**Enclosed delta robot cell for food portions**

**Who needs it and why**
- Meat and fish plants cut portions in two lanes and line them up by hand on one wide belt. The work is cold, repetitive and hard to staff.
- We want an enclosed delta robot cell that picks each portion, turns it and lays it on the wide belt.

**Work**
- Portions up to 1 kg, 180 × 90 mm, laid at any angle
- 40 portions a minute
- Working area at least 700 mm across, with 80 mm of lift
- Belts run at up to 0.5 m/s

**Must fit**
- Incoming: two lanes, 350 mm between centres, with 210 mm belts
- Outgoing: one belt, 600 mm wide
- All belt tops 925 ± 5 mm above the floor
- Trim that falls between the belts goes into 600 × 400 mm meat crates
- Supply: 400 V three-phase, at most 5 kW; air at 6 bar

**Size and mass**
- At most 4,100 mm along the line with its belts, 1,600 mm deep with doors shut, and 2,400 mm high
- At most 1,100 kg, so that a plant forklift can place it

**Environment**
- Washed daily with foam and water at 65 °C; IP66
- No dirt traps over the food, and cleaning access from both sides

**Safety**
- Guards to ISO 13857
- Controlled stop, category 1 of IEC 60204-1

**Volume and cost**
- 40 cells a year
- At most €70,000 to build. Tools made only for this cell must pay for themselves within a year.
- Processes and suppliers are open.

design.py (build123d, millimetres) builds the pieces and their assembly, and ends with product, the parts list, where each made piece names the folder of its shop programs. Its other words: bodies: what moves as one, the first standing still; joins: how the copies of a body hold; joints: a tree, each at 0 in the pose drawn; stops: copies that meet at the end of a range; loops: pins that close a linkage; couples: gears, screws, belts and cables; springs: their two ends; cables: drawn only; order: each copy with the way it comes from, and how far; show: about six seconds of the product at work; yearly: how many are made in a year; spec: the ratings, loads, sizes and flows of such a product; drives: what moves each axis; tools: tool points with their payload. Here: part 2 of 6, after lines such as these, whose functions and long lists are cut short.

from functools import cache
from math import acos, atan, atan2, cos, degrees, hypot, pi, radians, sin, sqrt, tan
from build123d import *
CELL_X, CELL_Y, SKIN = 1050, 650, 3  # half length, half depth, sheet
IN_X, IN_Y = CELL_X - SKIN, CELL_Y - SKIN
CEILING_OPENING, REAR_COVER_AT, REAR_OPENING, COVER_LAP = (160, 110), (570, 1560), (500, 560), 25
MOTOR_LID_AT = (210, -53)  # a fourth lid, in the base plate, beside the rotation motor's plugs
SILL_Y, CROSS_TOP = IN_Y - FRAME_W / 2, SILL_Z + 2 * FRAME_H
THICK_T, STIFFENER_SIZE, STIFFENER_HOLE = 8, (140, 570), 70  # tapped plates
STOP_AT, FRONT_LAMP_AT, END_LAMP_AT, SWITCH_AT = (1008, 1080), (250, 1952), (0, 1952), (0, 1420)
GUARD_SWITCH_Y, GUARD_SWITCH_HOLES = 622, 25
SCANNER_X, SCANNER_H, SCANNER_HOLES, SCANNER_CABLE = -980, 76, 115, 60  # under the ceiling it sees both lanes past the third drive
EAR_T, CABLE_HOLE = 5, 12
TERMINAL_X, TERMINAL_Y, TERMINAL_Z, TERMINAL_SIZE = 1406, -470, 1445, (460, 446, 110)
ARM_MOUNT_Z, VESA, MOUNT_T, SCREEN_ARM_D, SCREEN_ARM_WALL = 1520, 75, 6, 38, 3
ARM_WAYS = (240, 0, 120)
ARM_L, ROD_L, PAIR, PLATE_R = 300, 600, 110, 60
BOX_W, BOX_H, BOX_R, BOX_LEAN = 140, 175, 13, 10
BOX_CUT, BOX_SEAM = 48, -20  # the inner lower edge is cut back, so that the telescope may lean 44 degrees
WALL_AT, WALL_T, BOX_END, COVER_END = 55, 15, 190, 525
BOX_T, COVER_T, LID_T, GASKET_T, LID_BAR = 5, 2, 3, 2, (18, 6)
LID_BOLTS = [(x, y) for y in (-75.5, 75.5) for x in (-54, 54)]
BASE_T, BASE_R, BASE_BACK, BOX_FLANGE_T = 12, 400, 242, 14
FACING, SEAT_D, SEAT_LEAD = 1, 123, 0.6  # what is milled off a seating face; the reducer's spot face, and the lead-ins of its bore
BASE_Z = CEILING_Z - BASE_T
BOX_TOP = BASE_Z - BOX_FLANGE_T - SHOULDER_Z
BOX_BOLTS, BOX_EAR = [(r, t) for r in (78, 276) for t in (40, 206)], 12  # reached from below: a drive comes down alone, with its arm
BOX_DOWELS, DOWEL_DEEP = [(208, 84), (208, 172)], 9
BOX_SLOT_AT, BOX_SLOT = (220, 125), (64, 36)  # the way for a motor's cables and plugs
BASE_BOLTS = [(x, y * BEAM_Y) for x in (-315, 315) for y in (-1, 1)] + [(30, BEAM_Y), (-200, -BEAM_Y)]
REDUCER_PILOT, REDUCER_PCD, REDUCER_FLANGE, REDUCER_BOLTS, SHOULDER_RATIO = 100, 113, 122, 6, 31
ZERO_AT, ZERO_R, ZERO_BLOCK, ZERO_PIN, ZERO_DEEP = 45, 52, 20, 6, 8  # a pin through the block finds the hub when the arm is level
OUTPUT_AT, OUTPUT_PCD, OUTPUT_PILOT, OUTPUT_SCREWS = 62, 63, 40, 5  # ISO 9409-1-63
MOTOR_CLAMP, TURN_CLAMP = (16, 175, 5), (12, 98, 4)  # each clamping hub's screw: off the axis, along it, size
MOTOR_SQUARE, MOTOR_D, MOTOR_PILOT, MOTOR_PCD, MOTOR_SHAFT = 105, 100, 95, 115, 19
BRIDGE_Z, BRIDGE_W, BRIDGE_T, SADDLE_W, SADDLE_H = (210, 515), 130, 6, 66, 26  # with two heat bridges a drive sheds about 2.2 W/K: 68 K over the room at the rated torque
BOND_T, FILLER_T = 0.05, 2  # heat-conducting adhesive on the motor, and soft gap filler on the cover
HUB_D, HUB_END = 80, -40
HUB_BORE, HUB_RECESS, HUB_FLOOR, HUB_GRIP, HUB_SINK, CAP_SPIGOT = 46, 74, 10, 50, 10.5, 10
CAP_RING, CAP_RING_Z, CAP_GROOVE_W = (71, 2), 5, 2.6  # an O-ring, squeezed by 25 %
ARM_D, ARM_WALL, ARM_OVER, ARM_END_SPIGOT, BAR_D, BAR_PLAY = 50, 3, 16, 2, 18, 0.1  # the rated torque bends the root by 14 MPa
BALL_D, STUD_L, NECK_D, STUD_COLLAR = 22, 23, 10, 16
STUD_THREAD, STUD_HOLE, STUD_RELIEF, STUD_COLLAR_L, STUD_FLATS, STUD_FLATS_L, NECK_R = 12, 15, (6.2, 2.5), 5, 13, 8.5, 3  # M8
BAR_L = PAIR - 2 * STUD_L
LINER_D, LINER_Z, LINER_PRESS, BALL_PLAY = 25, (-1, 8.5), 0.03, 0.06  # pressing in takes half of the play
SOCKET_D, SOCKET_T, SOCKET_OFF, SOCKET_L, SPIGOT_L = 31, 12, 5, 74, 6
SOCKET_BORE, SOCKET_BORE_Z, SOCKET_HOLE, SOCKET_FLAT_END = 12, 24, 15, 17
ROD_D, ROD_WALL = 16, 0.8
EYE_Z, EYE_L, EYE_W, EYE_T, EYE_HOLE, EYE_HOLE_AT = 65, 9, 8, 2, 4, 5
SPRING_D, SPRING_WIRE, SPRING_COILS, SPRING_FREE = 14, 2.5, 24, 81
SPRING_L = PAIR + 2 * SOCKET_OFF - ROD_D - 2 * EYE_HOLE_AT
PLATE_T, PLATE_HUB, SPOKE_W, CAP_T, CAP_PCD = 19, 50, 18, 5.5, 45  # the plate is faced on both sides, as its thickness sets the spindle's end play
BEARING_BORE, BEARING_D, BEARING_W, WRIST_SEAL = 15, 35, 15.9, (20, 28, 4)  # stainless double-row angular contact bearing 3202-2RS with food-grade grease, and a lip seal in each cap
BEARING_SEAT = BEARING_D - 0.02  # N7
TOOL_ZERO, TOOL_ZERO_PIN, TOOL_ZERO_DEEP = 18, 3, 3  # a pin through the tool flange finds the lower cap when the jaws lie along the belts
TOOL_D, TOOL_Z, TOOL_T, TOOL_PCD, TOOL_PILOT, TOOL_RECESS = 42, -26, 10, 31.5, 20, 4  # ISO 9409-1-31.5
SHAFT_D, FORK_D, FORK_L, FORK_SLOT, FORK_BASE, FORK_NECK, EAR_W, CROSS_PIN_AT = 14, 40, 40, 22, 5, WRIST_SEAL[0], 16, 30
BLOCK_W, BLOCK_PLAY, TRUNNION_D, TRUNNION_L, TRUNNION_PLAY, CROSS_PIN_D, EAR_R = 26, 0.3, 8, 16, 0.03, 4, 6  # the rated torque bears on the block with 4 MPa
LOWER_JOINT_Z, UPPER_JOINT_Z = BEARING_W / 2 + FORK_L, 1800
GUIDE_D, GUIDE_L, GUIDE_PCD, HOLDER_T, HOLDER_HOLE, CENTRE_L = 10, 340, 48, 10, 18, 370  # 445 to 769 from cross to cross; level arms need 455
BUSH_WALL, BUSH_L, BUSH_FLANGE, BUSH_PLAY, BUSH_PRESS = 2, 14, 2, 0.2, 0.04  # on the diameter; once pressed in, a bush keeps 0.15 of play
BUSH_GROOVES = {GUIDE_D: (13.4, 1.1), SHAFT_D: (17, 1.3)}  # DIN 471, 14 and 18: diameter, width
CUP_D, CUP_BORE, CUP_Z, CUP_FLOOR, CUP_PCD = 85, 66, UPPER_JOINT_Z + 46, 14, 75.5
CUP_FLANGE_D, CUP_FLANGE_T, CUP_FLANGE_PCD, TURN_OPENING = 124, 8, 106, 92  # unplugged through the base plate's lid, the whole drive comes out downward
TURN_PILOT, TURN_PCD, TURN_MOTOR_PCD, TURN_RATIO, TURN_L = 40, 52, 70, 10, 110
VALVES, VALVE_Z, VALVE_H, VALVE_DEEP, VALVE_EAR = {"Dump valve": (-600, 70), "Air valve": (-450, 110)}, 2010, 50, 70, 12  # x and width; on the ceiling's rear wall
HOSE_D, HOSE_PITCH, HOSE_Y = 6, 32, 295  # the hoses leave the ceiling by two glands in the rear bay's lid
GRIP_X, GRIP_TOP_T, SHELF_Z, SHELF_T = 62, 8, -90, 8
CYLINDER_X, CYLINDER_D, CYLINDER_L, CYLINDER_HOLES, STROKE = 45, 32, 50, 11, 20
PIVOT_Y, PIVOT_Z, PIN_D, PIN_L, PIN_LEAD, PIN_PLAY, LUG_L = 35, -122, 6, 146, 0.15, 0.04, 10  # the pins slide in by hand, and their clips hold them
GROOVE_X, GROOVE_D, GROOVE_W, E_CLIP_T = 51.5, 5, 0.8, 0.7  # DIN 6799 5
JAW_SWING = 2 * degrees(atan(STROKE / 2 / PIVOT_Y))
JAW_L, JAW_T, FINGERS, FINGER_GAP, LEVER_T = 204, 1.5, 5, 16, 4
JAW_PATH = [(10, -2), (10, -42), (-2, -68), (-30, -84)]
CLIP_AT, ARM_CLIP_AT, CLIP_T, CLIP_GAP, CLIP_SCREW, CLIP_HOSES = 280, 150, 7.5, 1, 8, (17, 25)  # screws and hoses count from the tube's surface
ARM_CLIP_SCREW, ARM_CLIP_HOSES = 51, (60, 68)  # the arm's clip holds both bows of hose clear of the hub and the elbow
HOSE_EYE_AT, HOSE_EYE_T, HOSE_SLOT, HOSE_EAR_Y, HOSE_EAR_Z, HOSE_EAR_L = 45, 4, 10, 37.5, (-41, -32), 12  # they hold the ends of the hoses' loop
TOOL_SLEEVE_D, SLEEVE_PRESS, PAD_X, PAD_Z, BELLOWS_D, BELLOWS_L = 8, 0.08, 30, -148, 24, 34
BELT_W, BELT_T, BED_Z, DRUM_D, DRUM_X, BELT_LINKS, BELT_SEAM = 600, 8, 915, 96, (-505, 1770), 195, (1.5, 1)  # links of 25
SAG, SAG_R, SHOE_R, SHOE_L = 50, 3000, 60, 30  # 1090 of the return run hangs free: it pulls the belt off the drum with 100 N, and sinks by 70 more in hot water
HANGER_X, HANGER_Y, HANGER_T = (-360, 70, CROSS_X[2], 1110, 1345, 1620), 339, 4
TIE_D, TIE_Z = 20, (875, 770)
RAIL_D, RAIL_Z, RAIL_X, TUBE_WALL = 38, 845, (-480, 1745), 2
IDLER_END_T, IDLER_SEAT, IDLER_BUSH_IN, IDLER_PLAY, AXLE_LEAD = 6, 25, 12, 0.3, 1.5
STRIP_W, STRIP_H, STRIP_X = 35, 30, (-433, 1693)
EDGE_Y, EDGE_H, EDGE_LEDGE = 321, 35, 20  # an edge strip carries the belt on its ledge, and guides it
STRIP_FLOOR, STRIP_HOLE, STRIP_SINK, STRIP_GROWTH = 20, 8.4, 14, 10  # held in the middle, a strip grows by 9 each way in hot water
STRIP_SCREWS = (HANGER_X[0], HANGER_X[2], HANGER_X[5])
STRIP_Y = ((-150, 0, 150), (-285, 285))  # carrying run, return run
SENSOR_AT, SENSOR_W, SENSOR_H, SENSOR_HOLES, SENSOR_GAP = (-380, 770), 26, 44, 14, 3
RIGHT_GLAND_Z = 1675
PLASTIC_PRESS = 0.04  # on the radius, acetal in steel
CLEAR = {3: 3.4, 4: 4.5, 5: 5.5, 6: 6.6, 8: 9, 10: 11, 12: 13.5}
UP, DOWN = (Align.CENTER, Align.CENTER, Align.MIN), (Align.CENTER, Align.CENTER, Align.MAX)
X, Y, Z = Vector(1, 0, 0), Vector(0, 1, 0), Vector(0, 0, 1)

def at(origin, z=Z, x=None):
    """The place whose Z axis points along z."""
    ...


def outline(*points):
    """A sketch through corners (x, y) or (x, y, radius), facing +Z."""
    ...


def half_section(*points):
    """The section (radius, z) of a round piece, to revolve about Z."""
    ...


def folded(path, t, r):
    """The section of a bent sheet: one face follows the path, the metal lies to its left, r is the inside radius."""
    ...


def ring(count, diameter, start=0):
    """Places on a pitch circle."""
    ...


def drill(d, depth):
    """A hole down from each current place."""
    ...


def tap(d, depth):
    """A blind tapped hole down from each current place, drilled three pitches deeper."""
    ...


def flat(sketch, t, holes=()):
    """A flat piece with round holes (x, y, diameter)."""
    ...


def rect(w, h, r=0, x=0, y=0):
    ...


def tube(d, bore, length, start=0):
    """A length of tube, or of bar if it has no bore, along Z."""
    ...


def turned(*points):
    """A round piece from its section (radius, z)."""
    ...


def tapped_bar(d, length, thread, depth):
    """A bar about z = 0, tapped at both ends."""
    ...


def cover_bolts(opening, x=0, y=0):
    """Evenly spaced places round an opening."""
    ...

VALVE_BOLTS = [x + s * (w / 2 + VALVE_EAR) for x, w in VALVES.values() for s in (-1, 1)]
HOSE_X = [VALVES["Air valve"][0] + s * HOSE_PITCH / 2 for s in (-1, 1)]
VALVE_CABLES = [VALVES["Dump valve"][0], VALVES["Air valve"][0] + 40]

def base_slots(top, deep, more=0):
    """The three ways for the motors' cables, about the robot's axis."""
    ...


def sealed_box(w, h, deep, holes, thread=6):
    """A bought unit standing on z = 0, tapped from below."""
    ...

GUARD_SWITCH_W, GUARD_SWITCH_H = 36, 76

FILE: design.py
def make_hatch_bracket():
    back, h = GUARD_SWITCH_Y - IN_Y, GUARD_SWITCH_H / 2
    return flat(outline((back, -h), (20, -h, 5), (20, h, 5), (back, h)), MOUNT_T, [(0, s * GUARD_SWITCH_HOLES, CLEAR[6]) for s in (-1, 1)])


def make_guard_switch():
    return sealed_box(SENSOR_W, SENSOR_H, SENSOR_W, [(0, s * SENSOR_HOLES) for s in (-1, 1)])


def make_guard_key():
    return flat(rect(SENSOR_W, SENSOR_W, 4), SENSOR_W / 2)


def eared_box(w, h, deep, holes):
    """A bought unit standing on z = 0, with a fixing ear at each end."""
    with BuildPart() as piece:
        add(flat(rect(2 * holes + 24, 50, 5), EAR_T, [(s * holes, 0, CLEAR[6]) for s in (-1, 1)]))
        extrude(rect(w, h, 5), deep)
    return piece.part


def make_scanner():
    return eared_box(200, 110, SCANNER_H, SCANNER_HOLES)


def make_scanner_plate():
    return flat(rect(2 * SCANNER_HOLES + 24, 50, 5), THICK_T, [(s * SCANNER_HOLES, 0, 6) for s in (-1, 1)] + [(-SCANNER_CABLE, 0, CABLE_HOLE)])


def make_valve(name):
    w = VALVES[name][1]
    return eared_box(w, VALVE_H, VALVE_DEEP, w / 2 + VALVE_EAR)


def make_valve_plate():
    start, end = VALVE_BOLTS[0] - VALVE_EAR, VALVE_BOLTS[-1] + VALVE_EAR
    return flat(rect(end - start, VALVE_H, 5, (start + end) / 2), THICK_T, [(x, 0, 6) for x in VALVE_BOLTS] + [(x, 0, CABLE_HOLE) for x in HOSE_X + VALVE_CABLES])


VESA_HOLES = [(s * VESA / 2, t * VESA / 2) for s in (-1, 1) for t in (-1, 1)]
DISPLAY_SIZE, DISPLAY_UP, DISPLAY_ROOM, DISPLAY_BED = (372, 282), 45, 1.5, 1
CHIN_H, CHIN_BACK, CHIN_SEAM, RESET_IN, TERMINAL_PORTS, SERVICE_PORT, PORT_BACK = 75, 35, 52, (50, 26), (-80, -45), 40, 70
POWER_AT, POWER_D, SCALLOP_R = (DISPLAY_SIZE[0] / 2 - 6, 2 - DISPLAY_SIZE[1] / 2), 22, 20  # from the display's middle


def chin_place(x, up):
    """A place on the terminal's slanted chin, so far up from its lower edge."""
    return at((x, up - TERMINAL_SIZE[1] / 2, CHIN_BACK * (up / CHIN_H - 1)), (0, -CHIN_BACK, CHIN_H))


def display_plan(more=0):
    """The display's outline, which gives way to the power button at one corner."""
    with BuildSketch() as plan:
        RectangleRounded(*[side + 2 * more for side in DISPLAY_SIZE], 8)
        with Locations(POWER_AT):
            Circle(SCALLOP_R - more, mode=Mode.SUBTRACT)
    return plan.sketch


def make_terminal():
    """Its front lies on z = 0 and looks along +Z."""
    (w, h, deep), recess = TERMINAL_SIZE, display_plan(DISPLAY_ROOM)
    with BuildPart() as piece:
        extrude(Plane.YZ * outline((h / 2, 0, 6), (CHIN_H - h / 2, 0, 6), (-h / 2, -CHIN_BACK, 6), (-h / 2, -deep, 6), (h / 2, -deep, 6)), w / 2, both=True)
        extrude(Pos(0, DISPLAY_UP) * recess, -3 - DISPLAY_BED, mode=Mode.SUBTRACT)
        with Locations(chin_place(0, CHIN_SEAM)):
            Box(w, 1.5, 2, mode=Mode.SUBTRACT)
        with Locations(*[at((x, y + ARM_MOUNT_Z - TERMINAL_Z, -deep), -Z) for x, y in VESA_HOLES]):
            drill(6, 14)
        with Locations(at((-w / 2, 60, -50), -X), at((w / 2, 60, -50), X)):
            Cylinder(14, 22, align=UP)
        with Locations(*[at((x, -h / 2, -PORT_BACK), -Y) for x in TERMINAL_PORTS]):
            Cylinder(16, 24, align=UP)
    return piece.part


def make_power_button():
    r = POWER_D / 2
    return turned((0, 0), (r, 0), (r, 1), (r - 1.5, 2.5), (r - 3, 2.5), (r - 3, 1), (r - 4, 1), (r - 4, 2), (0, 2))


def make_port_cap():
    return turned((0, 0), (12, 0), (12, 13, 2), (4, 13), (4, 17), (0, 17))


def make_reset_button():
    return turned((0, 0), (17, 0), (17, 4), (14, 6), (14, 10, 3), (0, 10))


def make_display():
    return flat(display_plan(), 4)


def make_display_bed():
    return flat(display_plan() - display_plan(-12), DISPLAY_BED)


SCREEN_ARM_LEGS, SCREEN_ARM_BEND = (TERMINAL_X - CELL_X - MOUNT_T, -TERMINAL_Y - TERMINAL_SIZE[2] - MOUNT_T), 100


def make_screen_arm():
    out, forward = SCREEN_ARM_LEGS
    with BuildPart() as piece:
        with BuildLine() as path:
            FilletPolyline((0, 0), (out, 0), (out, -forward), radius=SCREEN_ARM_BEND)
        with BuildSketch(Plane.YZ):
            Circle(SCREEN_ARM_D / 2)
            Circle(SCREEN_ARM_D / 2 - SCREEN_ARM_WALL, mode=Mode.SUBTRACT)
        sweep(path=path.line)
    return piece.part


def make_screen_flange():
    return flat(rect(100, 100, 10), MOUNT_T, [(x, y, CLEAR[6]) for x, y in VESA_HOLES] + [(0, 0, 12)])  # VESA 75


def make_wall_stiffener():
    """Inside the right wall, it spreads the moment of the terminal's arm."""
    return flat(rect(*STIFFENER_SIZE, 10), THICK_T, [(x, y, 6) for x, y in VESA_HOLES] + [(0, z - ARM_MOUNT_Z, STIFFENER_HOLE) for z in (RIGHT_GLAND_Z, SWITCH_AT[1])])


# Robot base and shoulder drives


def base_spots(spots):
    """Places (radius, along the shoulder axis) of one drive, for all three."""
    return [(Rot(0, 0, way) * Pos(r, t)).position for way in ARM_WAYS for r, t in spots]


REDUCER_PLACES = ring(REDUCER_BOLTS, REDUCER_PCD, 60 - BOX_LEAN)


def make_base_plate():
    holes = [(x, y, CLEAR[12]) for x, y in BASE_BOLTS] + [(x, y, 6) for x, y in cover_bolts(CEILING_OPENING, *MOTOR_LID_AT)]
    for spots, d in ((BOX_BOLTS, 8), (BOX_DOWELS, 8.02)):
        holes += [(p.X, p.Y, d) for p in base_spots(spots)]
    holes += [(p.position.X, p.position.Y, 6) for p in ring(4, CUP_FLANGE_PCD)] + [(0, 0, TURN_OPENING)]
    with BuildPart() as piece:
        add(flat(outline(*[(p.position.X, p.position.Y, 30) for p in ring(6, 2 * BASE_R, 30)]), BASE_T, holes))
        add(base_slots(BASE_T, BASE_T), mode=Mode.SUBTRACT)
        extrude(rect(*CEILING_OPENING, 20, *MOTOR_LID_AT), BASE_T, mode=Mode.SUBTRACT)
        extrude(rect(2 * BASE_R, BASE_R, 0, 0, BASE_BACK + BASE_R / 2), BASE_T, mode=Mode.SUBTRACT)  # room for the rear bay's lid
    return piece.part


def box_top(x):
    """How high a housing reaches at x; x points to the robot's middle, and the housing leans out."""
    return (BOX_TOP - x * sin(radians(BOX_LEAN))) / cos(radians(BOX_LEAN))


BOX_IN = BOX_W / 2 - BOX_T


def make_wall_blank():
    low, corner, cut = BOX_T - BOX_H / 2, BOX_R - BOX_T, BOX_CUT - BOX_T * (2 - sqrt(2))
    return flat(outline((-BOX_IN, low, corner), (BOX_IN - cut, low, corner), (BOX_IN, low + cut, corner), (BOX_IN, box_top(BOX_IN)), (-BOX_IN, box_top(-BOX_IN))), WALL_T, [(0, 0, REDUCER_PILOT)])


def make_housing_wall():
    """Its outside lies on z = 0. The seal enters the bore from there, and the reducer from the spot face inside."""
    r, seat = REDUCER_PILOT / 2, WALL_T - FACING
    with BuildPart() as piece:
        add(make_wall_blank())
        revolve(half_section((0, 0), (r + SEAT_LEAD, 0), (r, SEAT_LEAD / tan(radians(30))), (r, seat - SEAT_LEAD), (r + SEAT_LEAD, seat), (SEAT_D / 2, seat), (SEAT_D / 2, WALL_T), (0, WALL_T)), Axis.Z, mode=Mode.SUBTRACT)
        with Locations(*[Pos(0, 0, seat) * p for p in REDUCER_PLACES]):
            drill(CLEAR[6], seat)
    return piece.part


def housing_side(path):
    with BuildPart() as piece:
        extrude(folded(path, BOX_T, BOX_R - BOX_T), BOX_END - WALL_AT)
    return piece.part


def make_housing_front():
    return housing_side([(-BOX_W / 2, box_top(-BOX_IN)), (-BOX_W / 2, -BOX_H / 2), (BOX_SEAM, -BOX_H / 2)])


BOX_CUT_ENDS = [(BOX_W / 2 - BOX_CUT, -BOX_H / 2), (BOX_W / 2, BOX_CUT - BOX_H / 2)]


def make_housing_rear():
    return housing_side([(BOX_SEAM, -BOX_H / 2), *BOX_CUT_ENDS, (BOX_W / 2, box_top(BOX_W / 2))])


def make_housing_corner():
    """It closes the cover's end beside the cut edge."""
    return flat(outline(*BOX_CUT_ENDS, (BOX_W / 2, -BOX_H / 2, BOX_R)), BOX_T)


def make_zero_block():
    return flat(rect(ZERO_BLOCK, ZERO_BLOCK), ZERO_BLOCK, [(0, 0, ZERO_PIN)])


def make_housing_back():
    low = BOX_H / 2 - BOX_R
    with BuildPart() as piece:
        extrude(outline((-BOX_IN, low), (BOX_IN, low), (BOX_IN, box_top(BOX_IN)), (-BOX_IN, box_top(-BOX_IN))), BOX_T)
        extrude(rect(2 * BOX_IN - 16, BOX_H - 8, 6), BOX_T, mode=Mode.SUBTRACT)  # the way into the motor's cover
    return piece.part


def make_flange_blank(t=BOX_FLANGE_T + FACING):
    (inner, front), (outer, back) = BOX_BOLTS[0], BOX_BOLTS[-1]
    with BuildPart() as piece:
        extrude(rect(outer - inner + 2 * BOX_EAR, back - front + 2 * BOX_EAR, BOX_EAR, (inner + outer) / 2, (front + back) / 2), t)
        extrude(rect(70, 56, 16, *BOX_SLOT_AT), t, mode=Mode.SUBTRACT)
    return piece.part


def make_housing_flange():
    with BuildPart() as piece:
        add(make_flange_blank(BOX_FLANGE_T))
        with Locations(*[(r, t, BOX_FLANGE_T) for r, t in BOX_BOLTS]):
            drill(CLEAR[8], BOX_FLANGE_T)
        with Locations(*[(r, t, BOX_FLANGE_T) for r, t in BOX_DOWELS]):
            drill(8, DOWEL_DEEP + 0.5)
            drill(7.8, DOWEL_DEEP + 1)
    return piece.part


def make_cover_half():
    w, h = BOX_W / 2, BOX_H / 2
    with BuildPart() as piece:
        extrude(folded([(0, -h), (w, -h), (w, h), (0, h)], COVER_T, BOX_R - COVER_T), COVER_END - BOX_END)
    return piece.part


def make_lid_bar():
    w, top, corner = BOX_W / 2 - COVER_T, BOX_H / 2 - COVER_T, BOX_R - COVER_T
    return flat(outline((-w, top - LID_BAR[0]), (w, top - LID_BAR[0]), (w, top, corner), (-w, top, corner)), LID_BAR[1], [(x, y, 6) for x, y in LID_BOLTS if y > 0])


def make_lid():
    return flat(rect(BOX_W, BOX_H, BOX_R), LID_T, [(x, y, CLEAR[6]) for x, y in LID_BOLTS])


def make_lid_gasket():
    with BuildPart() as piece:
        add(flat(rect(BOX_W, BOX_H, BOX_R), GASKET_T, [(x, y, CLEAR[6]) for x, y in LID_BOLTS]))
        extrude(rect(BOX_W - 16, BOX_H - 2 * (COVER_T + LID_BAR[0]), 6), GASKET_T, mode=Mode.SUBTRACT)
    return piece.part


WALL_END = WALL_AT + WALL_T - FACING
OUTPUT_PLACES = ring(OUTPUT_SCREWS + 1, OUTPUT_PCD)  # the dowel, then the screws
MOTOR_PLACES = ring(4, MOTOR_PCD, 45)


def clamp_place(clamp):
    """Where the head of a clamping hub's screw bears."""
    x, z, d = clamp
    return at((x, d, z), Y)


def clamping_hub(blank, clamp):
    """A reducer's input, slit on one side and drawn shut on the motor's shaft."""
    x, z, d = clamp
    with BuildPart() as piece:
        add(blank)
        with Locations((x, 0, z)):
            Box(2 * x, 1.5, 6 * d, mode=Mode.SUBTRACT)
        with Locations(clamp_place(clamp)):
            Cylinder(CAP[d] / 2 + 0.3, 2 * x, align=UP, mode=Mode.SUBTRACT)
            drill(CLEAR[d], d)
            drill(d, 3 * x)
    return piece.part


def clamp_access(clamp):
    """The hole in a reducer's housing for that screw and its key."""
    with Locations(clamp_place(clamp)):
        Cylinder(clamp[2], 60, align=UP, mode=Mode.SUBTRACT)


def make_reducer_housing():
    with BuildPart() as piece:
        revolve(half_section((40.05, OUTPUT_AT + 1), (REDUCER_PILOT / 2, OUTPUT_AT + 1), (REDUCER_PILOT / 2, WALL_END), (REDUCER_FLANGE / 2, WALL_END), (REDUCER_FLANGE / 2, WALL_END + 12), (48, WALL_END + 12), (48, BOX_END - 20), (18.05, BOX_END - 20),
                             (18.05, 130), (43, 130), (43, 80), (40.05, 80)), Axis.Z)
        extrude(Plane.XY.offset(BOX_END) * rect(MOTOR_SQUARE, MOTOR_SQUARE, 12), -20)
        with Locations((0, 0, BOX_END)):
            drill(MOTOR_PILOT, 4)
            drill(50, 25)
            with Locations(*MOTOR_PLACES):
                drill(8, 17)
        clamp_access(MOTOR_CLAMP)
        with Locations(*[Pos(0, 0, WALL_END + 12) * p for p in REDUCER_PLACES]):
            drill(6, 12)
    return piece.part


def make_reducer_output():
    with BuildPart() as piece:
        revolve(half_section((OUTPUT_PILOT / 2, OUTPUT_AT), (40, OUTPUT_AT), (40, 80.05), (42.9, 80.05), (42.9, 129.9), (10, 129.9), (10, 100), (0, 100), (0, OUTPUT_AT + 6), (OUTPUT_PILOT / 2, OUTPUT_AT + 6)), Axis.Z)
        with Locations(*[Pos(0, 0, OUTPUT_AT + 13) * p for p in OUTPUT_PLACES]):
            drill(6, 13)
    return piece.part


def make_reducer_input():
    bore, end = MOTOR_SHAFT / 2, BOX_END - 6
    return clamping_hub(turned((0, 102), (9, 102), (9, 130), (18, 130), (18, end - 18), (24, end - 18), (24, end), (bore, end), (bore, BOX_END - 42), (0, BOX_END - 42)), MOTOR_CLAMP)


MOTOR_L, BRAKE_L, ENCODER_L = 150, 45, 40
MOTOR_END, MOTOR_SOCKETS, MOTOR_SOCKET_L, PLUG_L = BOX_END + MOTOR_L + BRAKE_L + ENCODER_L, [(-16, -10), (16, -10)], 12, 40  # M23, facing the lid


def make_shoulder_stator():
    """Case, winding and bearings; its flange lies on z = 0."""
    with BuildPart() as piece:
        extrude(rect(MOTOR_SQUARE, MOTOR_SQUARE, 12), 10)
        Cylinder(MOTOR_D / 2, MOTOR_L, align=UP)
        Cylinder(MOTOR_PILOT / 2, 3, align=DOWN)
        revolve(half_section((0, -3), (10.05, -3), (10.05, 22), (28.5, 22), (28.5, MOTOR_L - 20), (10.05, MOTOR_L - 20), (10.05, MOTOR_L), (0, MOTOR_L)), Axis.Z, mode=Mode.SUBTRACT)
        with Locations(*[Pos(0, 0, 10) * p for p in MOTOR_PLACES]):
            drill(CLEAR[8], 10)
    return piece.part


def make_shoulder_rotor():
    end = MOTOR_L + BRAKE_L + 15
    return turned((0, -40), (MOTOR_SHAFT / 2, -40), (MOTOR_SHAFT / 2, -3), (10, -3), (10, 22.1), (28, 22.1), (28, MOTOR_L - 20.1), (10, MOTOR_L - 20.1), (10, end - 15), (4, end - 15), (4, end), (0, end))


def make_shoulder_brake():
    return tube(96, 20.2, BRAKE_L)


def make_shoulder_encoder():
    """The motor's end cap, with the power and encoder sockets."""
    with BuildPart() as piece:
        revolve(half_section((11, 0), (40, 0), (40, ENCODER_L, 6), (0, ENCODER_L), (0, 17), (4.1, 17), (4.1, 1), (11, 1)), Axis.Z)
        with Locations(*[(x, y, ENCODER_L) for x, y in MOTOR_SOCKETS]):
            Cylinder(23 / 2, MOTOR_SOCKET_L, align=UP)
    return piece.part


BRIDGE_BACK, SADDLE_L = BOX_W / 2 - COVER_T - FILLER_T, BOX_END + MOTOR_L - BRIDGE_Z[0]


def make_heat_bridge():
    """Along the motor's axis, Z: its saddle is bonded to the stator, and its blade spreads the heat over one side of the cover."""
    start, end = BRIDGE_Z
    with BuildPart() as piece:
        extrude(rect(BRIDGE_T, BRIDGE_W, 0, BRIDGE_BACK - BRIDGE_T / 2), end - start)
        extrude(rect(SADDLE_H, SADDLE_W, 0, BRIDGE_BACK - SADDLE_H / 2), SADDLE_L)
        Cylinder(MOTOR_D / 2 + BOND_T, SADDLE_L, align=UP, mode=Mode.SUBTRACT)
    return piece.part


def make_gap_filler():
    """It is injected from the lid's end through a flat lance, and stays soft, so that the gear motor can be drawn out."""
    return flat(rect(FILLER_T, BRIDGE_W, 0, BRIDGE_BACK + FILLER_T / 2), BRIDGE_Z[1] - BRIDGE_Z[0])


def make_plug(thread, socket):
    """It stands on z = 0 beside its socket's root, and its nut takes all of the thread but 2."""
    r = thread / 2
    return turned((r, 2), (r + 1.5, 2), (r + 1.5, 20), (r - 1.5, 26), (r - 1.5, PLUG_L), (0, PLUG_L), (0, socket), (r, socket))


def shaft_seal(bore, outside, width):
    return turned((bore / 2, 0), (outside / 2, 0), (outside / 2, width), (outside / 2 - 2, width), (outside / 2 - 2, 2), (bore / 2 + 2, 2), (bore / 2 + 2, width - 2), (bore / 2, width - 2))


def make_shoulder_seal():
    return shaft_seal(HUB_D, REDUCER_PILOT, 7)


# Upper arms


HUB_STEP = HUB_END + CAP_SPIGOT + 1


def make_arm_hub_blank():
    pilot, r, bore, recess, floor = OUTPUT_PILOT / 2 - 0.01, HUB_D / 2, HUB_BORE / 2, HUB_RECESS / 2, OUTPUT_AT - HUB_FLOOR
    return turned((0, floor), (bore, floor), (bore, HUB_STEP), (recess, HUB_STEP), (recess, HUB_END + 0.5), (recess + 0.5, HUB_END), (r, HUB_END), (r, OUTPUT_AT - 1), (r - 0.5, OUTPUT_AT),
                  (pilot, OUTPUT_AT), (pilot, OUTPUT_AT + 3.5), (pilot - 0.5, OUTPUT_AT + 4), (0, OUTPUT_AT + 4))


def make_arm_hub():
    """The arm points along X, and is welded to the full wall between two screws."""
    with BuildPart() as piece:
        add(make_arm_hub_blank())
        with Locations(*[Pos(0, 0, OUTPUT_AT - HUB_GRIP) * p for p in OUTPUT_PLACES[1:]]):
            Cylinder(CLEAR[6] / 2, HUB_GRIP, align=UP, mode=Mode.SUBTRACT)
            drill(HUB_SINK, OUTPUT_AT - HUB_GRIP - HUB_STEP)
        for place, d in ((Pos(0, 0, OUTPUT_AT) * OUTPUT_PLACES[0], 6.02), (at((0, HUB_D / 2, ZERO_AT), Y), ZERO_PIN)):
            with Locations(place):
                drill(d, ZERO_DEEP)
                drill(d - 0.2, ZERO_DEEP + 0.5)
    return piece.part


def make_hub_cap_blank():
    seat = HUB_RECESS / 2 + PLASTIC_PRESS
    return turned((0, -4), (HUB_D / 2, -4, 2), (HUB_D / 2, 0), (seat, 0), (seat, CAP_SPIGOT - 1), (seat - 0.6, CAP_SPIGOT), (seat - 4, CAP_SPIGOT), (seat - 4, 0), (0, 0))


def make_hub_cap():
    """Its O-ring seals the hub, and keeps the cap in when the cold shrinks it."""
    with BuildPart() as piece:
        add(make_hub_cap_blank())
        revolve(Plane.XZ * rect(4, CAP_GROOVE_W, 0, CAP_RING[0] / 2 + 2, CAP_RING_Z), Axis.Z, mode=Mode.SUBTRACT)
    return piece.part


def make_cap_ring():
    with BuildPart() as piece:
        Torus(sum(CAP_RING) / 2, CAP_RING[1] / 2)
    return piece.part


def make_arm_tube():
    with BuildPart() as piece:
        add(tube(ARM_D, ARM_D - 2 * ARM_WALL, ARM_L + ARM_OVER))
        with Locations(at((0, 0, 0), Y)):
            Cylinder(HUB_D / 2, 2 * ARM_D, mode=Mode.SUBTRACT)
        with Locations(at((0, 0, ARM_L), Y)):
            Cylinder((BAR_D + BAR_PLAY) / 2, 2 * ARM_D, mode=Mode.SUBTRACT)
    return piece.part


def make_arm_end():
    spigot = ARM_D / 2 - ARM_WALL - 0.1
    return turned((0, -ARM_END_SPIGOT), (spigot, -ARM_END_SPIGOT), (spigot, 0), (ARM_D / 2, 0), (ARM_D / 2, 2.5, 1.5), (0, 2.5))


def make_cross_bar():
    return tapped_bar(BAR_D, BAR_L, 8, STUD_HOLE)


def make_ball_stud_blank():
    """The ball's centre is the origin."""
    r, neck, collar, relief, end = BALL_D / 2, NECK_D / 2, STUD_COLLAR / 2, STUD_RELIEF[0] / 2, -STUD_L - STUD_THREAD
    root, tip = (neck, -sqrt(r * r - neck * neck)), (sqrt(2 * r - 1), r - 1)
    with BuildPart() as piece:
        with BuildSketch(Plane.XZ) as section:
            with BuildLine():
                Polyline(root, (neck, -12.5), (collar, STUD_COLLAR_L - STUD_L), (collar, -STUD_L), (relief, -STUD_L), (relief, -STUD_L - STUD_RELIEF[1]), (4, -STUD_L - STUD_RELIEF[1]), (4, end + 0.8), (3.2, end), (0, end), (0, tip[1]), tip)
                ThreePointArc(tip, (r, 0), root)
            make_face()
            fillet([v for v in section.vertices() if abs(v.X - neck) < 0.01], NECK_R)
        revolve(axis=Axis.Z)
    return piece.part


def make_ball_stud():
    with BuildPart() as piece:
        add(make_ball_stud_blank())
        with Locations(*[(s * (STUD_FLATS / 2 + 2), 0, -STUD_L) for s in (-1, 1)]):
            Box(4, STUD_COLLAR, STUD_FLATS_L, align=UP, mode=Mode.SUBTRACT)
    return piece.part


# Forearms


def make_socket_blank():
    r, shank, spigot, end = SOCKET_D / 2, ROD_D / 2, ROD_D / 2 - ROD_WALL - 0.05, SOCKET_L + SPIGOT_L
    with BuildPart() as piece:
        with BuildSketch(Plane.XZ):
            with BuildLine():
                Polyline((shank, sqrt(r * r - shank * shank)), (shank, SOCKET_L), (spigot, SOCKET_L), (spigot, end - 0.4), (spigot - 0.4, end), (SOCKET_BORE / 2, end), (SOCKET_BORE / 2, SOCKET_BORE_Z), (0, SOCKET_BORE_Z), (0, 0.3 - r), (3, 0.3 - r))
                ThreePointArc((3, 0.3 - r), (r, 0), (shank, sqrt(r * r - shank * shank)))
            make_face()
        revolve(axis=Axis.Z)
    return piece.part


def make_socket():
    """The rod runs along +Z, and the mouth looks along -X."""
    with BuildPart() as piece:
        add(make_socket_blank())
        with Locations(*[(s * (SOCKET_T / 2 + 6), 0, SOCKET_FLAT_END) for s in (-1, 1)]):
            Box(12, 40, 40, align=DOWN, mode=Mode.SUBTRACT)
        with Locations(at((-SOCKET_T / 2, 0, 0), -X)):
            drill(LINER_D, LINER_Z[1] - LINER_Z[0])
            drill(SOCKET_HOLE, SOCKET_T)
    return piece.part


def make_liner():
    """The ball's centre is the origin, and the mouth looks along -Z."""
    (mouth, back), r, seat = LINER_Z, LINER_D / 2 + LINER_PRESS, BALL_D / 2 + BALL_PLAY
    with BuildPart() as piece:
        with BuildSketch(Plane.XZ):
            with BuildLine():
                Polyline((seat, 0), (seat, mouth), (r, mouth), (r, back - 0.5), (r - 0.5, back), (sqrt(seat * seat - back * back), back))
                RadiusArc((sqrt(seat * seat - back * back), back), (seat, 0), seat)
            make_face()
        revolve(axis=Axis.Z)
    return piece.part


def make_rod_tube():
    return tube(ROD_D, ROD_D - 2 * ROD_WALL, ROD_L - 2 * SOCKET_L)


def make_spring_eye():
    return flat(outline((0, -EYE_W / 2), (EYE_L, -EYE_W / 2, 3.5), (EYE_L, EYE_W / 2, 3.5), (0, EYE_W / 2)), EYE_T, [(EYE_HOLE_AT, 0, EYE_HOLE)])


def make_spring():
    return tube(SPRING_D, SPRING_D - 2 * SPRING_WIRE, SPRING_L)

def clip_screws(d, *more):
    """Where a clip's screws stand, from the middle of its tube."""
    return [-d / 2 - CLIP_SCREW] + [d / 2 + x for x in (CLIP_SCREW, *more)]


CLIP_SCREWS = [clip_screws(ROD_D), clip_screws(ARM_D, ARM_CLIP_SCREW)]


def half_clip(d, hoses, screws):
    """Two of these close on a tube along Z, and grip both hoses between them."""
    r = d / 2
    start, end = screws[0] - 6, r + hoses[1] + 6
    with BuildPart() as piece:
        with BuildSketch():
            Circle(r + 4)
            add(outline((start, 0), (end, 0), (end, CLIP_T, 3), (start, CLIP_T, 3)))
            Circle(r + 0.05, mode=Mode.SUBTRACT)
            with Locations(*[(r + x, 0) for x in hoses]):
                Circle(HOSE_D / 2, mode=Mode.SUBTRACT)
            with Locations((0, CLIP_GAP / 2)):
                Rectangle(3 * end, 2 * d, align=(Align.CENTER, Align.MAX), mode=Mode.SUBTRACT)
        extrude(amount=8, both=True)
        with Locations(*[at((x, CLIP_T, 0), Y) for x in screws]):
            drill(CLEAR[4], CLIP_T)
    return piece.part


def make_hose_clip():
    return half_clip(ROD_D, CLIP_HOSES, CLIP_SCREWS[0])


def make_arm_clip():
    return half_clip(ARM_D, ARM_CLIP_HOSES, CLIP_SCREWS[1])


def hose_slot(width):
    """An oval round both hoses, where they run beside a rod along Z."""
    inner, outer = (ROD_D / 2 + x for x in CLIP_HOSES)
    with BuildSketch() as oval:
        with Locations(((inner + outer) / 2, 0)):
            SlotCenterToCenter(outer - inner, width)
    return oval.sketch


def make_hose_eye():
    """It is saddled on the shank of a lower socket; both hoses pass the grommet in its slot."""
    half = HOSE_SLOT / 2 + HOSE_EYE_T
    end, slot = ROD_D / 2 + CLIP_HOSES[1] + half, hose_slot(HOSE_SLOT)
    with BuildPart() as piece:
        with BuildSketch():
            add(outline((3, -6.5), (9, -6.5), (18, -half), (end, -half, half - 1), (end, half, half - 1), (18, half), (9, 6.5), (3, 6.5)))
            Circle(ROD_D / 2, mode=Mode.SUBTRACT)
            add(slot, mode=Mode.SUBTRACT)
        extrude(amount=HOSE_EYE_T)
    return piece.part


def make_hose_grommet():
    lip, neck, bore = (hose_slot(HOSE_SLOT + more) for more in (1.5, 0, -3))
    with BuildPart() as piece:
        extrude(neck, HOSE_EYE_T)
        extrude(lip, -1.5)
        extrude(Plane.XY.offset(HOSE_EYE_T) * lip, 1.5)
        extrude(bore, 2 * HOSE_EYE_T, both=True, mode=Mode.SUBTRACT)
    return piece.part


# Moving plate and rotation shaft


def make_plate_blank(stock=FACING):
    """With stock on its thickness, and on the six faces that seat the ball studs."""
    with BuildPart() as piece:
        with BuildSketch() as plan:
            Circle(PLATE_HUB / 2)
            with PolarLocations(PLATE_R / 2, 3):
                Rectangle(PLATE_R, SPOKE_W)
            with PolarLocations(PLATE_R, 3):
                Rectangle(BAR_D, BAR_L + 2 * stock)
            fillet([v for v in plan.vertices() if hypot(v.X, v.Y) < PLATE_R - 5], 8)
            Circle(BEARING_SEAT / 2, mode=Mode.SUBTRACT)
        extrude(amount=(PLATE_T + stock) / 2, both=True)
    return piece.part


STUD_SEATS = [Rot(0, 0, way) * at((PLATE_R, s * BAR_L / 2, 0), Y * s) for way in ARM_WAYS for s in (-1, 1)]


def make_moving_plate():
    with BuildPart() as piece:
        add(make_plate_blank(0))
        with Locations(*[Pos(0, 0, PLATE_T / 2) * p for p in ring(3, CAP_PCD)]):
            drill(CLEAR[4], PLATE_T)
        with Locations(*STUD_SEATS):
            tap(8, STUD_HOLE)
    return piece.part


def make_cap_blank():
    """Its spigot, under z = 0, bears on an outer ring; its bore takes a seal."""
    r, spigot, bore, low = PLATE_HUB / 2 + 2, BEARING_SEAT / 2 - 0.03, WRIST_SEAL[1] / 2, (BEARING_W - PLATE_T) / 2
    return turned((bore, low), (spigot, low), (spigot, 0), (r, 0), (r, CAP_T - 1), (r - 1, CAP_T), (bore + 0.3, CAP_T), (bore, CAP_T - 0.3))


def wrist_cap(screw_hole):
    with BuildPart() as piece:
        add(make_cap_blank())
        with Locations(*[Pos(0, 0, CAP_T) * p for p in ring(3, CAP_PCD)]):
            drill(screw_hole, CAP_T)
    return piece.part


def make_bearing_cap():
    return wrist_cap(CLEAR[4])


def make_lower_cap():
    with BuildPart() as piece:
        add(wrist_cap(4))
        with Locations((0, -TOOL_ZERO, CAP_T)):
            drill(TOOL_ZERO_PIN, TOOL_ZERO_DEEP)
            drill(TOOL_ZERO_PIN - 0.2, TOOL_ZERO_DEEP + 0.5)
    return piece.part


def make_wrist_seal():
    bore, outside, width = WRIST_SEAL
    return turned((bore / 2, 0), (outside / 2, 0), (outside / 2, width), (outside / 2 - 1, width), (outside / 2 - 1, 1), (bore / 2 + 1, 1), (bore / 2 + 1, width - 1), (bore / 2, width - 1))


def make_bearing_inner():
    return tube(20.4, BEARING_BORE, BEARING_W)


def make_bearing_outer():
    return tube(BEARING_D, 20.5, BEARING_W)


def make_spindle_blank():
    top, seat, end, shaft, r, land = BEARING_W / 2, -BEARING_W / 2, LOWER_JOINT_Z - FORK_SLOT - 1, SHAFT_D / 2 - 0.01, TOOL_D / 2, WRIST_SEAL[0] / 2
    return turned((0, TOOL_Z + TOOL_RECESS), (TOOL_PILOT / 2, TOOL_Z + TOOL_RECESS), (TOOL_PILOT / 2, TOOL_Z + 0.5), (TOOL_PILOT / 2 + 0.5, TOOL_Z), (r, TOOL_Z), (r, TOOL_Z + TOOL_T - 0.5), (r - 0.5, TOOL_Z + TOOL_T), (land, TOOL_Z + TOOL_T), (land, seat - 0.5), (land - 0.5, seat),
                  (BEARING_BORE / 2, seat), (BEARING_BORE / 2, top - 1), (shaft, top - 0.3), (shaft, end - 0.5), (shaft - 0.5, end), (0, end))


def cross_hole(z, d=CROSS_PIN_D):
    """The hole for a fork's cross pin, along X."""
    with Locations(at((0, 0, z), X)):
        Cylinder(d / 2, 2 * FORK_D, mode=Mode.SUBTRACT)


def make_spindle():
    with BuildPart() as piece:
        add(make_spindle_blank())
        with Locations(*[Pos(0, 0, TOOL_Z + TOOL_T) * p for p in ring(4, TOOL_PCD, 45) + ring(1, TOOL_PCD)]):  # four screws and the dowel
            drill(5, TOOL_T)
        with Locations((0, TOOL_ZERO, TOOL_Z + TOOL_T)):
            drill(TOOL_ZERO_PIN, TOOL_T)
        cross_hole(LOWER_JOINT_Z - CROSS_PIN_AT)
    return piece.part


def make_fork_blank():
    r, bore, neck, base = FORK_D / 2, SHAFT_D / 2, FORK_NECK / 2, -FORK_SLOT - FORK_BASE
    return turned((bore + 0.5, -FORK_L), (neck - 0.5, -FORK_L), (neck, 0.5 - FORK_L), (neck, base, 0.8), (r - 1, base), (r, base + 1), (r, EAR_W / 2), (bore, EAR_W / 2), (bore, 0.5 - FORK_L))


def make_fork():
    """The trunnions lie on X, and the hub points along -Z."""
    ear, tip = EAR_W / 2, EAR_W / 2
    with BuildPart() as piece:
        add(make_fork_blank())
        extrude(Plane.YZ * outline((-FORK_D, -FORK_L), (FORK_D, -FORK_L), (FORK_D, -FORK_SLOT), (ear, -FORK_SLOT), (ear, tip, EAR_R), (-ear, tip, EAR_R), (-ear, -FORK_SLOT), (-FORK_D, -FORK_SLOT)), FORK_D, both=True, mode=Mode.INTERSECT)
        with Locations((0, 0, -FORK_SLOT)):
            Box(BLOCK_W + BLOCK_PLAY, FORK_D, FORK_L, align=UP, mode=Mode.SUBTRACT)
        cross_hole(0, TRUNNION_D)
        cross_hole(-CROSS_PIN_AT)
    return piece.part


def make_joint_block():
    with BuildPart() as piece:
        Box(BLOCK_W, BLOCK_W, EAR_W)
        with Locations(at((0, 0, 0), X), at((0, 0, 0), Y)):
            Cylinder((TRUNNION_D + TRUNNION_PLAY) / 2, BLOCK_W, mode=Mode.SUBTRACT)
    return piece.part


GUIDE_PLACES = ring(3, GUIDE_PCD, 90)


def holder(lobe, rod_hole, centre_hole):
    """A three-lobed collar of the telescope."""
    with BuildPart() as piece:
        with BuildSketch() as plan:
            Circle(16)
            with Locations(*ring(3, GUIDE_PCD / 2, 90)):
                SlotCenterToCenter(GUIDE_PCD / 2, 2 * lobe)
            fillet([v for v in plan.vertices() if hypot(v.X, v.Y) < 17], 6)
            Circle(centre_hole / 2, mode=Mode.SUBTRACT)
            with Locations(*GUIDE_PLACES):
                Circle(rod_hole / 2, mode=Mode.SUBTRACT)
        extrude(amount=HOLDER_T)
    return piece.part


def make_end_holder():
    return holder(7.5, 6.1, HOLDER_HOLE)


def make_slider():
    return holder(10, GUIDE_D + 2 * BUSH_WALL, SHAFT_D)


def make_holder_stub_blank():
    shaft, head = SHAFT_D / 2 - 0.01, HOLDER_HOLE / 2 - 0.02
    return turned((0, FORK_SLOT + 1), (shaft - 0.5, FORK_SLOT + 1), (shaft, FORK_SLOT + 1.5), (shaft, FORK_L), (head, FORK_L), (head, FORK_L + HOLDER_T), (0, FORK_L + HOLDER_T))


def make_holder_stub():
    with BuildPart() as piece:
        add(make_holder_stub_blank())
        cross_hole(CROSS_PIN_AT)
    return piece.part


def make_guide_rod():
    return tapped_bar(GUIDE_D, GUIDE_L, 6, 13)


def make_centre_rod():
    with BuildPart() as piece:
        add(tube(SHAFT_D, 0, CENTRE_L))
        cross_hole(CENTRE_L - CROSS_PIN_AT + FORK_SLOT + 1)
    return piece.part


def make_bush_blank(rod):
    """Its flange lies under z = 0, and is the buffer at the end of the stroke."""
    bore, seat = (rod + BUSH_PLAY) / 2, (rod + BUSH_PRESS) / 2 + BUSH_WALL
    return turned((bore, -BUSH_FLANGE), (seat + 1.5, -BUSH_FLANGE), (seat + 1.5, 0), (seat, 0), (seat, BUSH_L - 1), (seat - 0.4, BUSH_L), (bore, BUSH_L))


def bush(rod):
    d, width = BUSH_GROOVES[rod]
    with BuildPart() as piece:
        add(make_bush_blank(rod))
        revolve(Plane.XZ * rect(2, width, 0, d / 2 + 1, HOLDER_T + 0.1 + width / 2), Axis.Z, mode=Mode.SUBTRACT)
    return piece.part


def make_circlip(rod):
    """On a bush, above its holder."""
    d, width = BUSH_GROOVES[rod]
    with BuildPart() as piece:
        add(tube(d + 4.5, d, width - 0.1, HOLDER_T + 0.15))
        with Locations((d / 2, 0, HOLDER_T)):
            Box(d, 2, 4, mode=Mode.SUBTRACT)
    return piece.part


def make_guide_bush():
    return bush(GUIDE_D)


def make_centre_bush():
    return bush(SHAFT_D)


CUP_H, TURN_SEAL = BASE_Z - CUP_FLANGE_T - CUP_Z, (SHAFT_D, 28, 7)
TURN_FACE = CUP_Z + CUP_FLOOR


def make_rotation_cup_blank():
    r, bore, seal = CUP_D / 2, CUP_BORE / 2, TURN_SEAL[1] / 2
    return turned((seal, 0), (r - 3, 0), (r, 3), (r, CUP_H), (bore + 0.5, CUP_H), (bore, CUP_H - 0.5), (bore, CUP_FLOOR), (TURN_PILOT / 2, CUP_FLOOR), (TURN_PILOT / 2, CUP_FLOOR - 4), (seal, CUP_FLOOR - 4))


def make_rotation_cup():
    with BuildPart() as piece:
        add(make_rotation_cup_blank())
        with Locations(*[Pos(0, 0, CUP_FLOOR) * p for p in ring(4, TURN_PCD, 45)]):
            drill(CLEAR[5], CUP_FLOOR)
        with Locations(*[Pos(0, 0, CUP_H) * p for p in ring(4, CUP_PCD)]):
            tap(5, 11)
    return piece.part


def make_cup_flange():
    holes = [(p.position.X, p.position.Y, CLEAR[d]) for d, circle in ((5, CUP_PCD), (6, CUP_FLANGE_PCD)) for p in ring(4, circle)]
    return flat(Face(Wire.make_circle(CUP_FLANGE_D / 2)), CUP_FLANGE_T, holes + [(0, 0, CUP_BORE)])


def make_rotation_seal():
    return shaft_seal(*TURN_SEAL)


def make_rotation_reducer():
    """Its output face lies on z = 0."""
    with BuildPart() as piece:
        revolve(half_section((8.55, -3), (TURN_PILOT / 2, -3), (TURN_PILOT / 2, 0), (31, 0), (31, TURN_L - 10), (12.05, TURN_L - 10), (12.05, 55), (24, 55), (24, 20), (8.55, 20)), Axis.Z)
        extrude(Plane.XY.offset(TURN_L) * rect(62, 62, 5), -10)
        with Locations((0, 0, TURN_L)):
            drill(50, 3)
            drill(39, 20)
            with Locations(*ring(4, TURN_MOTOR_PCD, 45)):
                drill(5, 10)
        clamp_access(TURN_CLAMP)
        with Locations(*[Pos(0, 0, 10) * p for p in ring(4, TURN_PCD, 45)]):
            drill(5, 10)
    return piece.part


def make_rotation_output():
    end = UPPER_JOINT_Z + FORK_SLOT + 4 - TURN_FACE
    with BuildPart() as piece:
        revolve(half_section((0, end), (SHAFT_D / 2 - 0.5, end), (SHAFT_D / 2 - 0.01, end + 0.5), (SHAFT_D / 2 - 0.01, end + 16), (SHAFT_D / 2, end + 17), (SHAFT_D / 2, -3), (8.5, -3), (8.5, 20.05), (23.9, 20.05), (23.9, 54.9), (6, 54.9), (6, 35), (0, 35)), Axis.Z)
        cross_hole(UPPER_JOINT_Z + CROSS_PIN_AT - TURN_FACE)
    return piece.part


def make_rotation_input():
    end = TURN_L - 5
    return clamping_hub(turned((0, 37), (5, 37), (5, 55), (12, 55), (12, end - 14), (19, end - 14), (19, end), (7, end), (7, TURN_L - 32), (0, TURN_L - 32)), TURN_CLAMP)


TURN_MOTOR_L, TURN_ENCODER_L, TURN_SOCKET_L = 92, 28, 8
TURN_SOCKETS = [at((32, 0, TURN_MOTOR_L - down), X) for down in (10, 50)]  # M17, facing the base plate's lid, with 20 between their nuts


def make_rotation_stator():
    with BuildPart() as piece:
        extrude(rect(62, 62, 5), 7)
        Cylinder(29.5, TURN_MOTOR_L, align=UP)
        Cylinder(25, 2.5, align=DOWN)
        with Locations(*TURN_SOCKETS):  # power and encoder
            Box(22, 20, 12, align=DOWN)
            Cylinder(17 / 2, TURN_SOCKET_L, align=UP)
        revolve(half_section((0, -3), (7.55, -3), (7.55, 14), (16, 14), (16, TURN_MOTOR_L - 14), (7.55, TURN_MOTOR_L - 14), (7.55, TURN_MOTOR_L), (0, TURN_MOTOR_L)), Axis.Z, mode=Mode.SUBTRACT)
        with Locations(*[Pos(0, 0, 7) * p for p in ring(4, TURN_MOTOR_PCD, 45)]):
            drill(CLEAR[5], 7)
        with Locations(*[Pos(0, 0, TURN_MOTOR_L) * p for p in ring(4, TURN_MOTOR_PCD, 45)]):
            drill(11, TURN_MOTOR_L - 7)
    return piece.part


def make_rotation_rotor():
    return turned((0, -30), (7, -30), (7, -3), (7.5, -3), (7.5, 14.1), (15.6, 14.1), (15.6, TURN_MOTOR_L - 14.1), (7.5, TURN_MOTOR_L - 14.1), (7.5, TURN_MOTOR_L - 1), (3, TURN_MOTOR_L - 1), (3, TURN_MOTOR_L + 12), (0, TURN_MOTOR_L + 12))


def make_rotation_encoder():
    return turned((3.1, 0), (26, 0), (26, TURN_ENCODER_L, 4), (0, TURN_ENCODER_L), (0, 14), (3.1, 14))


# Gripper

CYLINDER_SCREWS = [(s * CYLINDER_X, t * CYLINDER_HOLES) for s in (-1, 1) for t in (-1, 1)]
PAD_SEAT, PAD_STUD, TOOL_DOWEL_HOLE = 6, 11.5, 5.02


def make_gripper_body():
    under, shelf = TOOL_Z - GRIP_TOP_T, SHELF_Z - SHELF_T
    with BuildPart() as piece:
        extrude(Plane.XY.offset(TOOL_Z) * rect(50, 60, 6), -GRIP_TOP_T)
        with Locations((0, 0, TOOL_Z)):
            Cylinder(TOOL_PILOT / 2 - 0.15, 3.5, align=UP)
        cheek = outline((-19, TOOL_Z), (19, TOOL_Z), (26, -58, 20), (GRIP_X - 8, -78, 8), (GRIP_X - 8, SHELF_Z), (8 - GRIP_X, SHELF_Z), (8 - GRIP_X, -78, 8), (-26, -58, 20))
        for y in (-22, 30):
            extrude(Plane.XZ.offset(-y) * cheek, 8)
        with Locations(at((0, 0, -64), Y)):
            Cylinder(14, 70, mode=Mode.SUBTRACT)
        extrude(Plane.XY.offset(SHELF_Z) * rect(2 * GRIP_X, 2 * PIVOT_Y + 10, 3), -SHELF_T)
        for y in (-PIVOT_Y, PIVOT_Y):
            for x in (-GRIP_X, GRIP_X - LUG_L):
                lug = outline((y - 5, shelf + 4), (y - 5, PIVOT_Z + 12), (y - 7.5, PIVOT_Z + 4), (y - 7.5, PIVOT_Z - 7.5, 7), (y + 7.5, PIVOT_Z - 7.5, 7), (y + 7.5, PIVOT_Z + 4), (y + 5, PIVOT_Z + 12), (y + 5, shelf + 4))
                extrude(Plane.YZ.offset(x) * lug, LUG_L)
        for x in (-PAD_X, PAD_X):  # the pads' posts, astride the middle pin; each slot holds a nut
            extrude(Plane.YZ.offset(x) * outline((-11, shelf), (-11, PAD_Z, 2), (11, PAD_Z, 2), (11, shelf)), 6, both=True)
            extrude(Plane.YZ.offset(x) * outline((-3.7, shelf - 8, 3), (-3.7, PAD_Z + PAD_SEAT), (3.7, PAD_Z + PAD_SEAT), (3.7, shelf - 8, 3)), 6, both=True, mode=Mode.SUBTRACT)
            with Locations((x, 0, PAD_Z + PAD_SEAT)):
                drill(CLEAR[4], PAD_SEAT)
        extrude(Plane.YZ * outline((29, TOOL_Z), (HOSE_EAR_Y + 6, TOOL_Z, 4), (HOSE_EAR_Y + 6, HOSE_EAR_Z[0] - 6, 4), (29, HOSE_EAR_Z[0] - 6)), HOSE_EAR_L / 2, both=True)
        with Locations(*[at((0, HOSE_EAR_Y, z), X) for z in HOSE_EAR_Z]):
            Cylinder(3.1, HOSE_EAR_L, mode=Mode.SUBTRACT)
        with Locations(*[at((0, s * PIVOT_Y, PIVOT_Z), X) for s in (-1, 1)]):
            Cylinder(PIN_D / 2, 2 * GRIP_X, mode=Mode.SUBTRACT)
        with Locations((0, 0, SHELF_Z)):
            Box(42, 42, SHELF_T, align=DOWN, mode=Mode.SUBTRACT)  # for the driver
            with Locations((-CYLINDER_X, 0), (CYLINDER_X, 0)):
                drill(13, SHELF_T)
            with Locations(*CYLINDER_SCREWS):
                drill(CLEAR[4], SHELF_T)
        with Locations(*[Pos(0, 0, TOOL_Z) * p for p in ring(4, TOOL_PCD, 45)]):
            drill(TOOL_SLEEVE_D, TOOL_Z - under)
        with Locations((0, TOOL_ZERO, TOOL_Z)):
            drill(TOOL_ZERO_PIN + 1, TOOL_Z - under)
        with Locations((TOOL_PCD / 2, 0, TOOL_Z)):
            drill(TOOL_DOWEL_HOLE, TOOL_Z - under)
    return piece.part


def make_tool_sleeve():
    """It bears its screw's load, so that the nylon doesn't creep."""
    return tube(TOOL_SLEEVE_D + SLEEVE_PRESS, CLEAR[5], GRIP_TOP_T)


def make_pad():
    """A bellows, hanging from z = 0, that presses the portion into the shut jaws."""
    r, folds = BELLOWS_D / 2, 3
    pitch = (BELLOWS_L - 10) / folds
    wall = [p for k in range(folds) for p in ((r - 4, -10 - k * pitch), (r, -10 - (k + 0.5) * pitch))] + [(r, -BELLOWS_L)]
    return turned((0, PAD_STUD), (2, PAD_STUD), (2, 0), (6, 0), (6, -8), *wall, *[(x - 1.2, z) for x, z in wall[::-1]], (0, -10))


def make_cylinder():
    with BuildPart() as piece:
        revolve(half_section((3.05, 0), (CYLINDER_D / 2, 0), (CYLINDER_D / 2, CYLINDER_L, 2), (0, CYLINDER_L), (0, 22 + STROKE), (8.05, 22 + STROKE), (8.05, 14), (3.05, 14)), Axis.Z)
        with Locations(*[at((0, s * CYLINDER_HOLES, 0), -Z) for s in (-1, 1)]):
            drill(4, 10)
        with Locations(*[at((CYLINDER_D / 2 - 2, 0, z), X) for z in (10, CYLINDER_L - 8)]):
            Cylinder(5, 10, align=UP)  # push-in tees
    return piece.part


PIN_OPEN_Z = PIVOT_Z - STROKE / 2


def make_piston():
    """With its rod eye, run out."""
    eye = PIN_OPEN_Z - SHELF_Z
    with BuildPart() as piece:
        revolve(half_section((0, eye - 7), (6, eye - 7, 2), (6, eye + 11), (3, eye + 11), (3, 14), (8, 14), (8, 22), (0, 22)), Axis.Z)
        with Locations(at((0, 0, eye), X)):
            Cylinder(PIN_D / 2, 20, mode=Mode.SUBTRACT)
    return piece.part


def make_gripper_pin():
    r, end = (PIN_D - PIN_PLAY) / 2, PIN_L / 2
    with BuildPart() as piece:
        revolve(half_section((0, -end), (r - PIN_LEAD, -end), (r, 1 - end), (r, end - 1), (r - PIN_LEAD, end), (0, end)), Axis.Z)
        for z in (-GROOVE_X, GROOVE_X):
            revolve(Plane.XZ * rect(2, GROOVE_W, 0, GROOVE_D / 2 + 1, z), Axis.Z, mode=Mode.SUBTRACT)
    return piece.part


def make_e_clip():
    """Open toward +Y."""
    with BuildPart() as piece:
        with BuildSketch():
            Circle(5.5)
            Circle(GROOVE_D / 2, mode=Mode.SUBTRACT)
            Rectangle(4.1, 6, align=(Align.CENTER, Align.MIN), mode=Mode.SUBTRACT)
        extrude(amount=E_CLIP_T)
    return piece.part


def make_jaw():
    """The pivot lies on X; the jaw is shut."""
    finger = (JAW_L - (FINGERS - 1) * FINGER_GAP) / FINGERS
    (back, top), root = JAW_PATH[0], JAW_PATH[1][1] + 8
    with BuildPart() as piece:
        extrude(Plane.YZ * folded(JAW_PATH, JAW_T, 6), JAW_L / 2, both=True)
        with Locations(*[((k - (FINGERS - 2) / 2) * (finger + FINGER_GAP), 0, root) for k in range(FINGERS - 1)]):
            Box(FINGER_GAP, 100, 100, align=DOWN, mode=Mode.SUBTRACT)
        for s in (-1, 1):
            extrude(Plane.XZ * outline((s * (PIN_L / 2 + 6), top), (s * JAW_L / 2, top), (s * JAW_L / 2, root)), 2 * back, both=True, mode=Mode.SUBTRACT)
    return piece.part


def make_jaw_lever():
    back, lift = JAW_PATH[0][0], 180 - JAW_SWING / 2
    with BuildPart() as piece:
        with BuildSketch() as plan:
            with Locations(Rot(0, 0, lift)):
                with Locations((19.5, 0)):
                    SlotCenterToCenter(39, 14)
            add(outline((-14, 0), (back - 7, -32, 2), (back, -32), (back, 8, 8), (-2, 8)))
            with Locations(Rot(0, 0, lift) * Pos(PIVOT_Y + 0.8, 0)):
                SlotCenterToCenter(4, PIN_D + 0.2, mode=Mode.SUBTRACT)
            Circle(PIN_D / 2, mode=Mode.SUBTRACT)
        extrude(amount=LEVER_T)
    return piece.part


# Wide conveyor


def make_conveyor_rail():
    return tube(RAIL_D, RAIL_D - 2 * TUBE_WALL, RAIL_X[1] - RAIL_X[0])


def make_rail_cap():
    return tube(RAIL_D - 1, 0, TUBE_WALL)


def make_hanger():
    """Its finger stands beside the edge strip, and the upper tie is welded through its slot."""
    top, low = TIE_Z[0] + 15, CROSS_TOP
    plan = outline((-22, low, 8), (22, low, 8), (22, 800), (34, 815, 6), (34, 860, 6), (14, top, 4), (-26, top, 3), (-26, BED_Z - 3, 3), (-34, BED_Z - 3, 3), (-34, 815, 6), (-22, 800))
    with BuildPart() as piece:
        add(flat(plan, HANGER_T, [(0, TIE_Z[1], CLEAR[8]), (0, RAIL_Z, 12)]))
        extrude(rect(16, 6, 2, 0, TIE_Z[0]), HANGER_T, mode=Mode.SUBTRACT)
    return piece.part


def make_tie():
    """Across the conveyor, between two hangers."""
    return tapped_bar(TIE_D, 2 * HANGER_Y, 8, 20)


def make_axle_blank():
    """Its ends are chamfered, to pass the lips of the seals."""
    r, tip = TIE_D / 2, TIE_D / 2 - AXLE_LEAD * tan(radians(30))
    return turned((0, -HANGER_Y), (tip, -HANGER_Y), (r, AXLE_LEAD - HANGER_Y), (r, HANGER_Y - AXLE_LEAD), (tip, HANGER_Y), (0, HANGER_Y))


def make_idler_axle():
    with BuildPart() as piece:
        add(make_axle_blank())
        with Locations(Pos(0, 0, HANGER_Y), at((0, 0, -HANGER_Y), -Z)):
            tap(8, 20)
    return piece.part


def strip_tie(bar, places):
    """A tie that is tapped across for the wear strips."""
    with BuildPart() as piece:
        add(bar)
        with Locations(*[at((0, TIE_D / 2, y), Y) for y in places]):
            drill(6, TIE_D)
    return piece.part


def make_upper_tie():
    return strip_tie(tube(TIE_D, 0, 2 * HANGER_Y, -HANGER_Y), (-EDGE_Y, *STRIP_Y[0], EDGE_Y))


def make_lower_tie():
    return strip_tie(make_tie(), STRIP_Y[1])


STRIP_MID = (STRIP_X[0] + STRIP_X[1]) / 2
STRIP_SLOTS = [(x - STRIP_MID, travel) for x, travel in zip(STRIP_SCREWS, (STRIP_GROWTH, 0.5, STRIP_GROWTH))]
BELT_R, SHOE_PITCH_R = (DRUM_D + BELT_T) / 2, SHOE_R + BELT_T / 2  # of the belt's pitch line
